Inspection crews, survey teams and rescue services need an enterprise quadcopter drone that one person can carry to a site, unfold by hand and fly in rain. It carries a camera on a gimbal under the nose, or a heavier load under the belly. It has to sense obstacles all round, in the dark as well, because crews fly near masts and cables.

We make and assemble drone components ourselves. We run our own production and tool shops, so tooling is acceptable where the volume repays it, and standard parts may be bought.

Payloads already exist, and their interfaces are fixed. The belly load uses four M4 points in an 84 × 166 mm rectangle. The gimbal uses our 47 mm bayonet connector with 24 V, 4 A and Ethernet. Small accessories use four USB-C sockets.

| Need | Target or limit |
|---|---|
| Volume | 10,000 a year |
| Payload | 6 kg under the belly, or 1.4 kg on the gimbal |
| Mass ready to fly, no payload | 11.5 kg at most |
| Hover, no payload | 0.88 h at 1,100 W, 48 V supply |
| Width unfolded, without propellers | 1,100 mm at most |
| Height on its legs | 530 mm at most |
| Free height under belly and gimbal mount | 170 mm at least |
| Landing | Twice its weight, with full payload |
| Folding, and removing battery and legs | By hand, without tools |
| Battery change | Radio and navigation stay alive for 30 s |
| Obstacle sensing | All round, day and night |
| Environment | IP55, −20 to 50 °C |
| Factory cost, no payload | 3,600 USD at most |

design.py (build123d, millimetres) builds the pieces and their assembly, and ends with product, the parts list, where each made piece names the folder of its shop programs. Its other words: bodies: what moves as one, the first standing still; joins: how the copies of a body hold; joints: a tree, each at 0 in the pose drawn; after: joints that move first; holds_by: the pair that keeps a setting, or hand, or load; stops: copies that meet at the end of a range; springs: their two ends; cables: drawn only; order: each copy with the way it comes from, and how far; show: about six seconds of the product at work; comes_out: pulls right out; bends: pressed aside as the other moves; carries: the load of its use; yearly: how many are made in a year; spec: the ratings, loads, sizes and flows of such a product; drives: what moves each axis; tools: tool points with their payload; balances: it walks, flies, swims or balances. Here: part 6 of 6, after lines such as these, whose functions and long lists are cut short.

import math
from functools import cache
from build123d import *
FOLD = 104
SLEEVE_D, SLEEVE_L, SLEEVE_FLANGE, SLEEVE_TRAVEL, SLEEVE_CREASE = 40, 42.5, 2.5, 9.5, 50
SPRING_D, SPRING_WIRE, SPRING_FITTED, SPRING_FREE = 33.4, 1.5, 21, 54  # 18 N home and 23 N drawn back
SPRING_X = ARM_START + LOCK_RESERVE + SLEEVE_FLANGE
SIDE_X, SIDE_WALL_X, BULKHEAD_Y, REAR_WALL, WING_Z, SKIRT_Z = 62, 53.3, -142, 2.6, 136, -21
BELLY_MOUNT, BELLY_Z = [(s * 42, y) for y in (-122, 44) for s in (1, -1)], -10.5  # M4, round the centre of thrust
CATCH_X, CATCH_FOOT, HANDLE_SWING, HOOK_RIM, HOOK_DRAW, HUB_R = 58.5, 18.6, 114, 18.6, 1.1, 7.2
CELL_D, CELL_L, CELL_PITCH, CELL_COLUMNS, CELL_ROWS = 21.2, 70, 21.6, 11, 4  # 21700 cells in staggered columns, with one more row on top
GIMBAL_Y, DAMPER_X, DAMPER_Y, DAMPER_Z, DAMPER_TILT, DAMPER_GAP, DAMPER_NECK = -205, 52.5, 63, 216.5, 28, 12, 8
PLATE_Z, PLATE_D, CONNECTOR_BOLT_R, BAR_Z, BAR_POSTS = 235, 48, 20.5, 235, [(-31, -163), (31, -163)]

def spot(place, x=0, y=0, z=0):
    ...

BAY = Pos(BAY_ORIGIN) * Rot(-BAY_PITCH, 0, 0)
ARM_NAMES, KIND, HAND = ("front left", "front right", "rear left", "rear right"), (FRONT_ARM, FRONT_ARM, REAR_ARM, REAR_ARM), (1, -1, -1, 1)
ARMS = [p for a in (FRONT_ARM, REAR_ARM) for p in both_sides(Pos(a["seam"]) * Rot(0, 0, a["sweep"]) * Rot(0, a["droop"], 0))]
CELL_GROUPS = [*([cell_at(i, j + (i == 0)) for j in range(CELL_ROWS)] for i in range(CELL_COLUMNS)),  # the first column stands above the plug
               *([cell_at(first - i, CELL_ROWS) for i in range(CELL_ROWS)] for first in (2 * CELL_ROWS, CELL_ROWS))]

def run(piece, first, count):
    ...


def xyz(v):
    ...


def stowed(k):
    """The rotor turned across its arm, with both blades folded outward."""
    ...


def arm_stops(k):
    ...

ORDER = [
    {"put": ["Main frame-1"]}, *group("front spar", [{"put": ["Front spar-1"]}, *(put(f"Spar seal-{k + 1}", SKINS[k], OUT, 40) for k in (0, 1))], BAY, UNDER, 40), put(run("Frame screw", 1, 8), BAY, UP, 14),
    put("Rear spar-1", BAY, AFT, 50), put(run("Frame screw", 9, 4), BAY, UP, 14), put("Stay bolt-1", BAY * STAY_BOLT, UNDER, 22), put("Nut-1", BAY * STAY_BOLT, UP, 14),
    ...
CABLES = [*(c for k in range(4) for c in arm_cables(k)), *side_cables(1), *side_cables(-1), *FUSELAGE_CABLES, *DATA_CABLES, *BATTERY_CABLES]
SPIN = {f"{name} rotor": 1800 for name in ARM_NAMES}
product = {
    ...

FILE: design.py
    "stops": [*(s for k in range(4) for s in arm_stops(k)), {"joint": "battery", "at": 0, "between": ["Battery case-1", "Main frame-1"]}, *({"joint": "handle", "at": at, "between": ["Battery handle-1", stop]} for at, stop in ((0, "Battery catch-1"), (HANDLE_SWING, "Battery lid-1")))],
    "bends": [["Handle bumper-1", "Battery handle-1"]],
    "springs": [{"copy": f"Lock spring-{k + 1}", "from": [f"{name} sleeve", xyz(spot(ARMS[k], SPRING_X))], "to": [f"{name} arm", xyz(spot(ARMS[k], SPRING_X + SPRING_FITTED))]} for k, name in enumerate(ARM_NAMES)],
    # 100 rpm/V gives 0.095 N m/A: 1.25 N m at 13 A, 2.2 N m at 23 A
    "drives": [*({"joint": f"{name} rotor", "by": [f"Stator-{k + 1}", f"Magnet ring-{k + 1}"], "rated": 1.25, "peak": 2.2, "speed": 23400} for k, name in enumerate(ARM_NAMES)),
               {"joint": "lidar", "by": ["Lidar base-1", "Lidar scanner-1"], "rated": 0.005, "peak": 0.012, "speed": 7200}],
    "tools": [{"on": "Payload connector-1", "at": [0, GIMBAL_Y, PLATE_Z - 12], "payload_kg": 1.4}, {"on": "Main frame-1", "at": xyz(spot(BAY, 0, (BELLY_MOUNT[0][1] + BELLY_MOUNT[2][1]) / 2, SKIRT_Z)), "payload_kg": 6}],
    "balances": True,
    "carries": [{"on": run("Insert", 3, 4), "newtons": 59}, {"on": ["Payload connector-1"], "newtons": 14}],
    "cables": CABLES,
    "order": ORDER,
    "show": [{"move": {**SPIN, "lidar": 1440}, "seconds": 3, "steady": True},
             {"move": {joint: value + SPIN.get(joint, 0) for k in range(4) for joint, value in stowed(k).items()} | {f"{name} lock": SLEEVE_TRAVEL for name in ARM_NAMES}, "seconds": 1.2},
             {"move": {f"{name} fold": FOLD for name in ARM_NAMES}, "seconds": 1.8}],
    # Nose, pods and the well of the battery's socket are sealed; the rest of the keel, tail, forks and tubes drain, and hold only sealed parts
    "spec": {"grams": 9740, "size": [None, None, 480], "volts": 48, "watts": 1100, "run_hours": 0.88, "ip": 55, "hot": dict.fromkeys(run("Cell", 1, CELL_ROWS * len(CELL_GROUPS)), 45)},
}
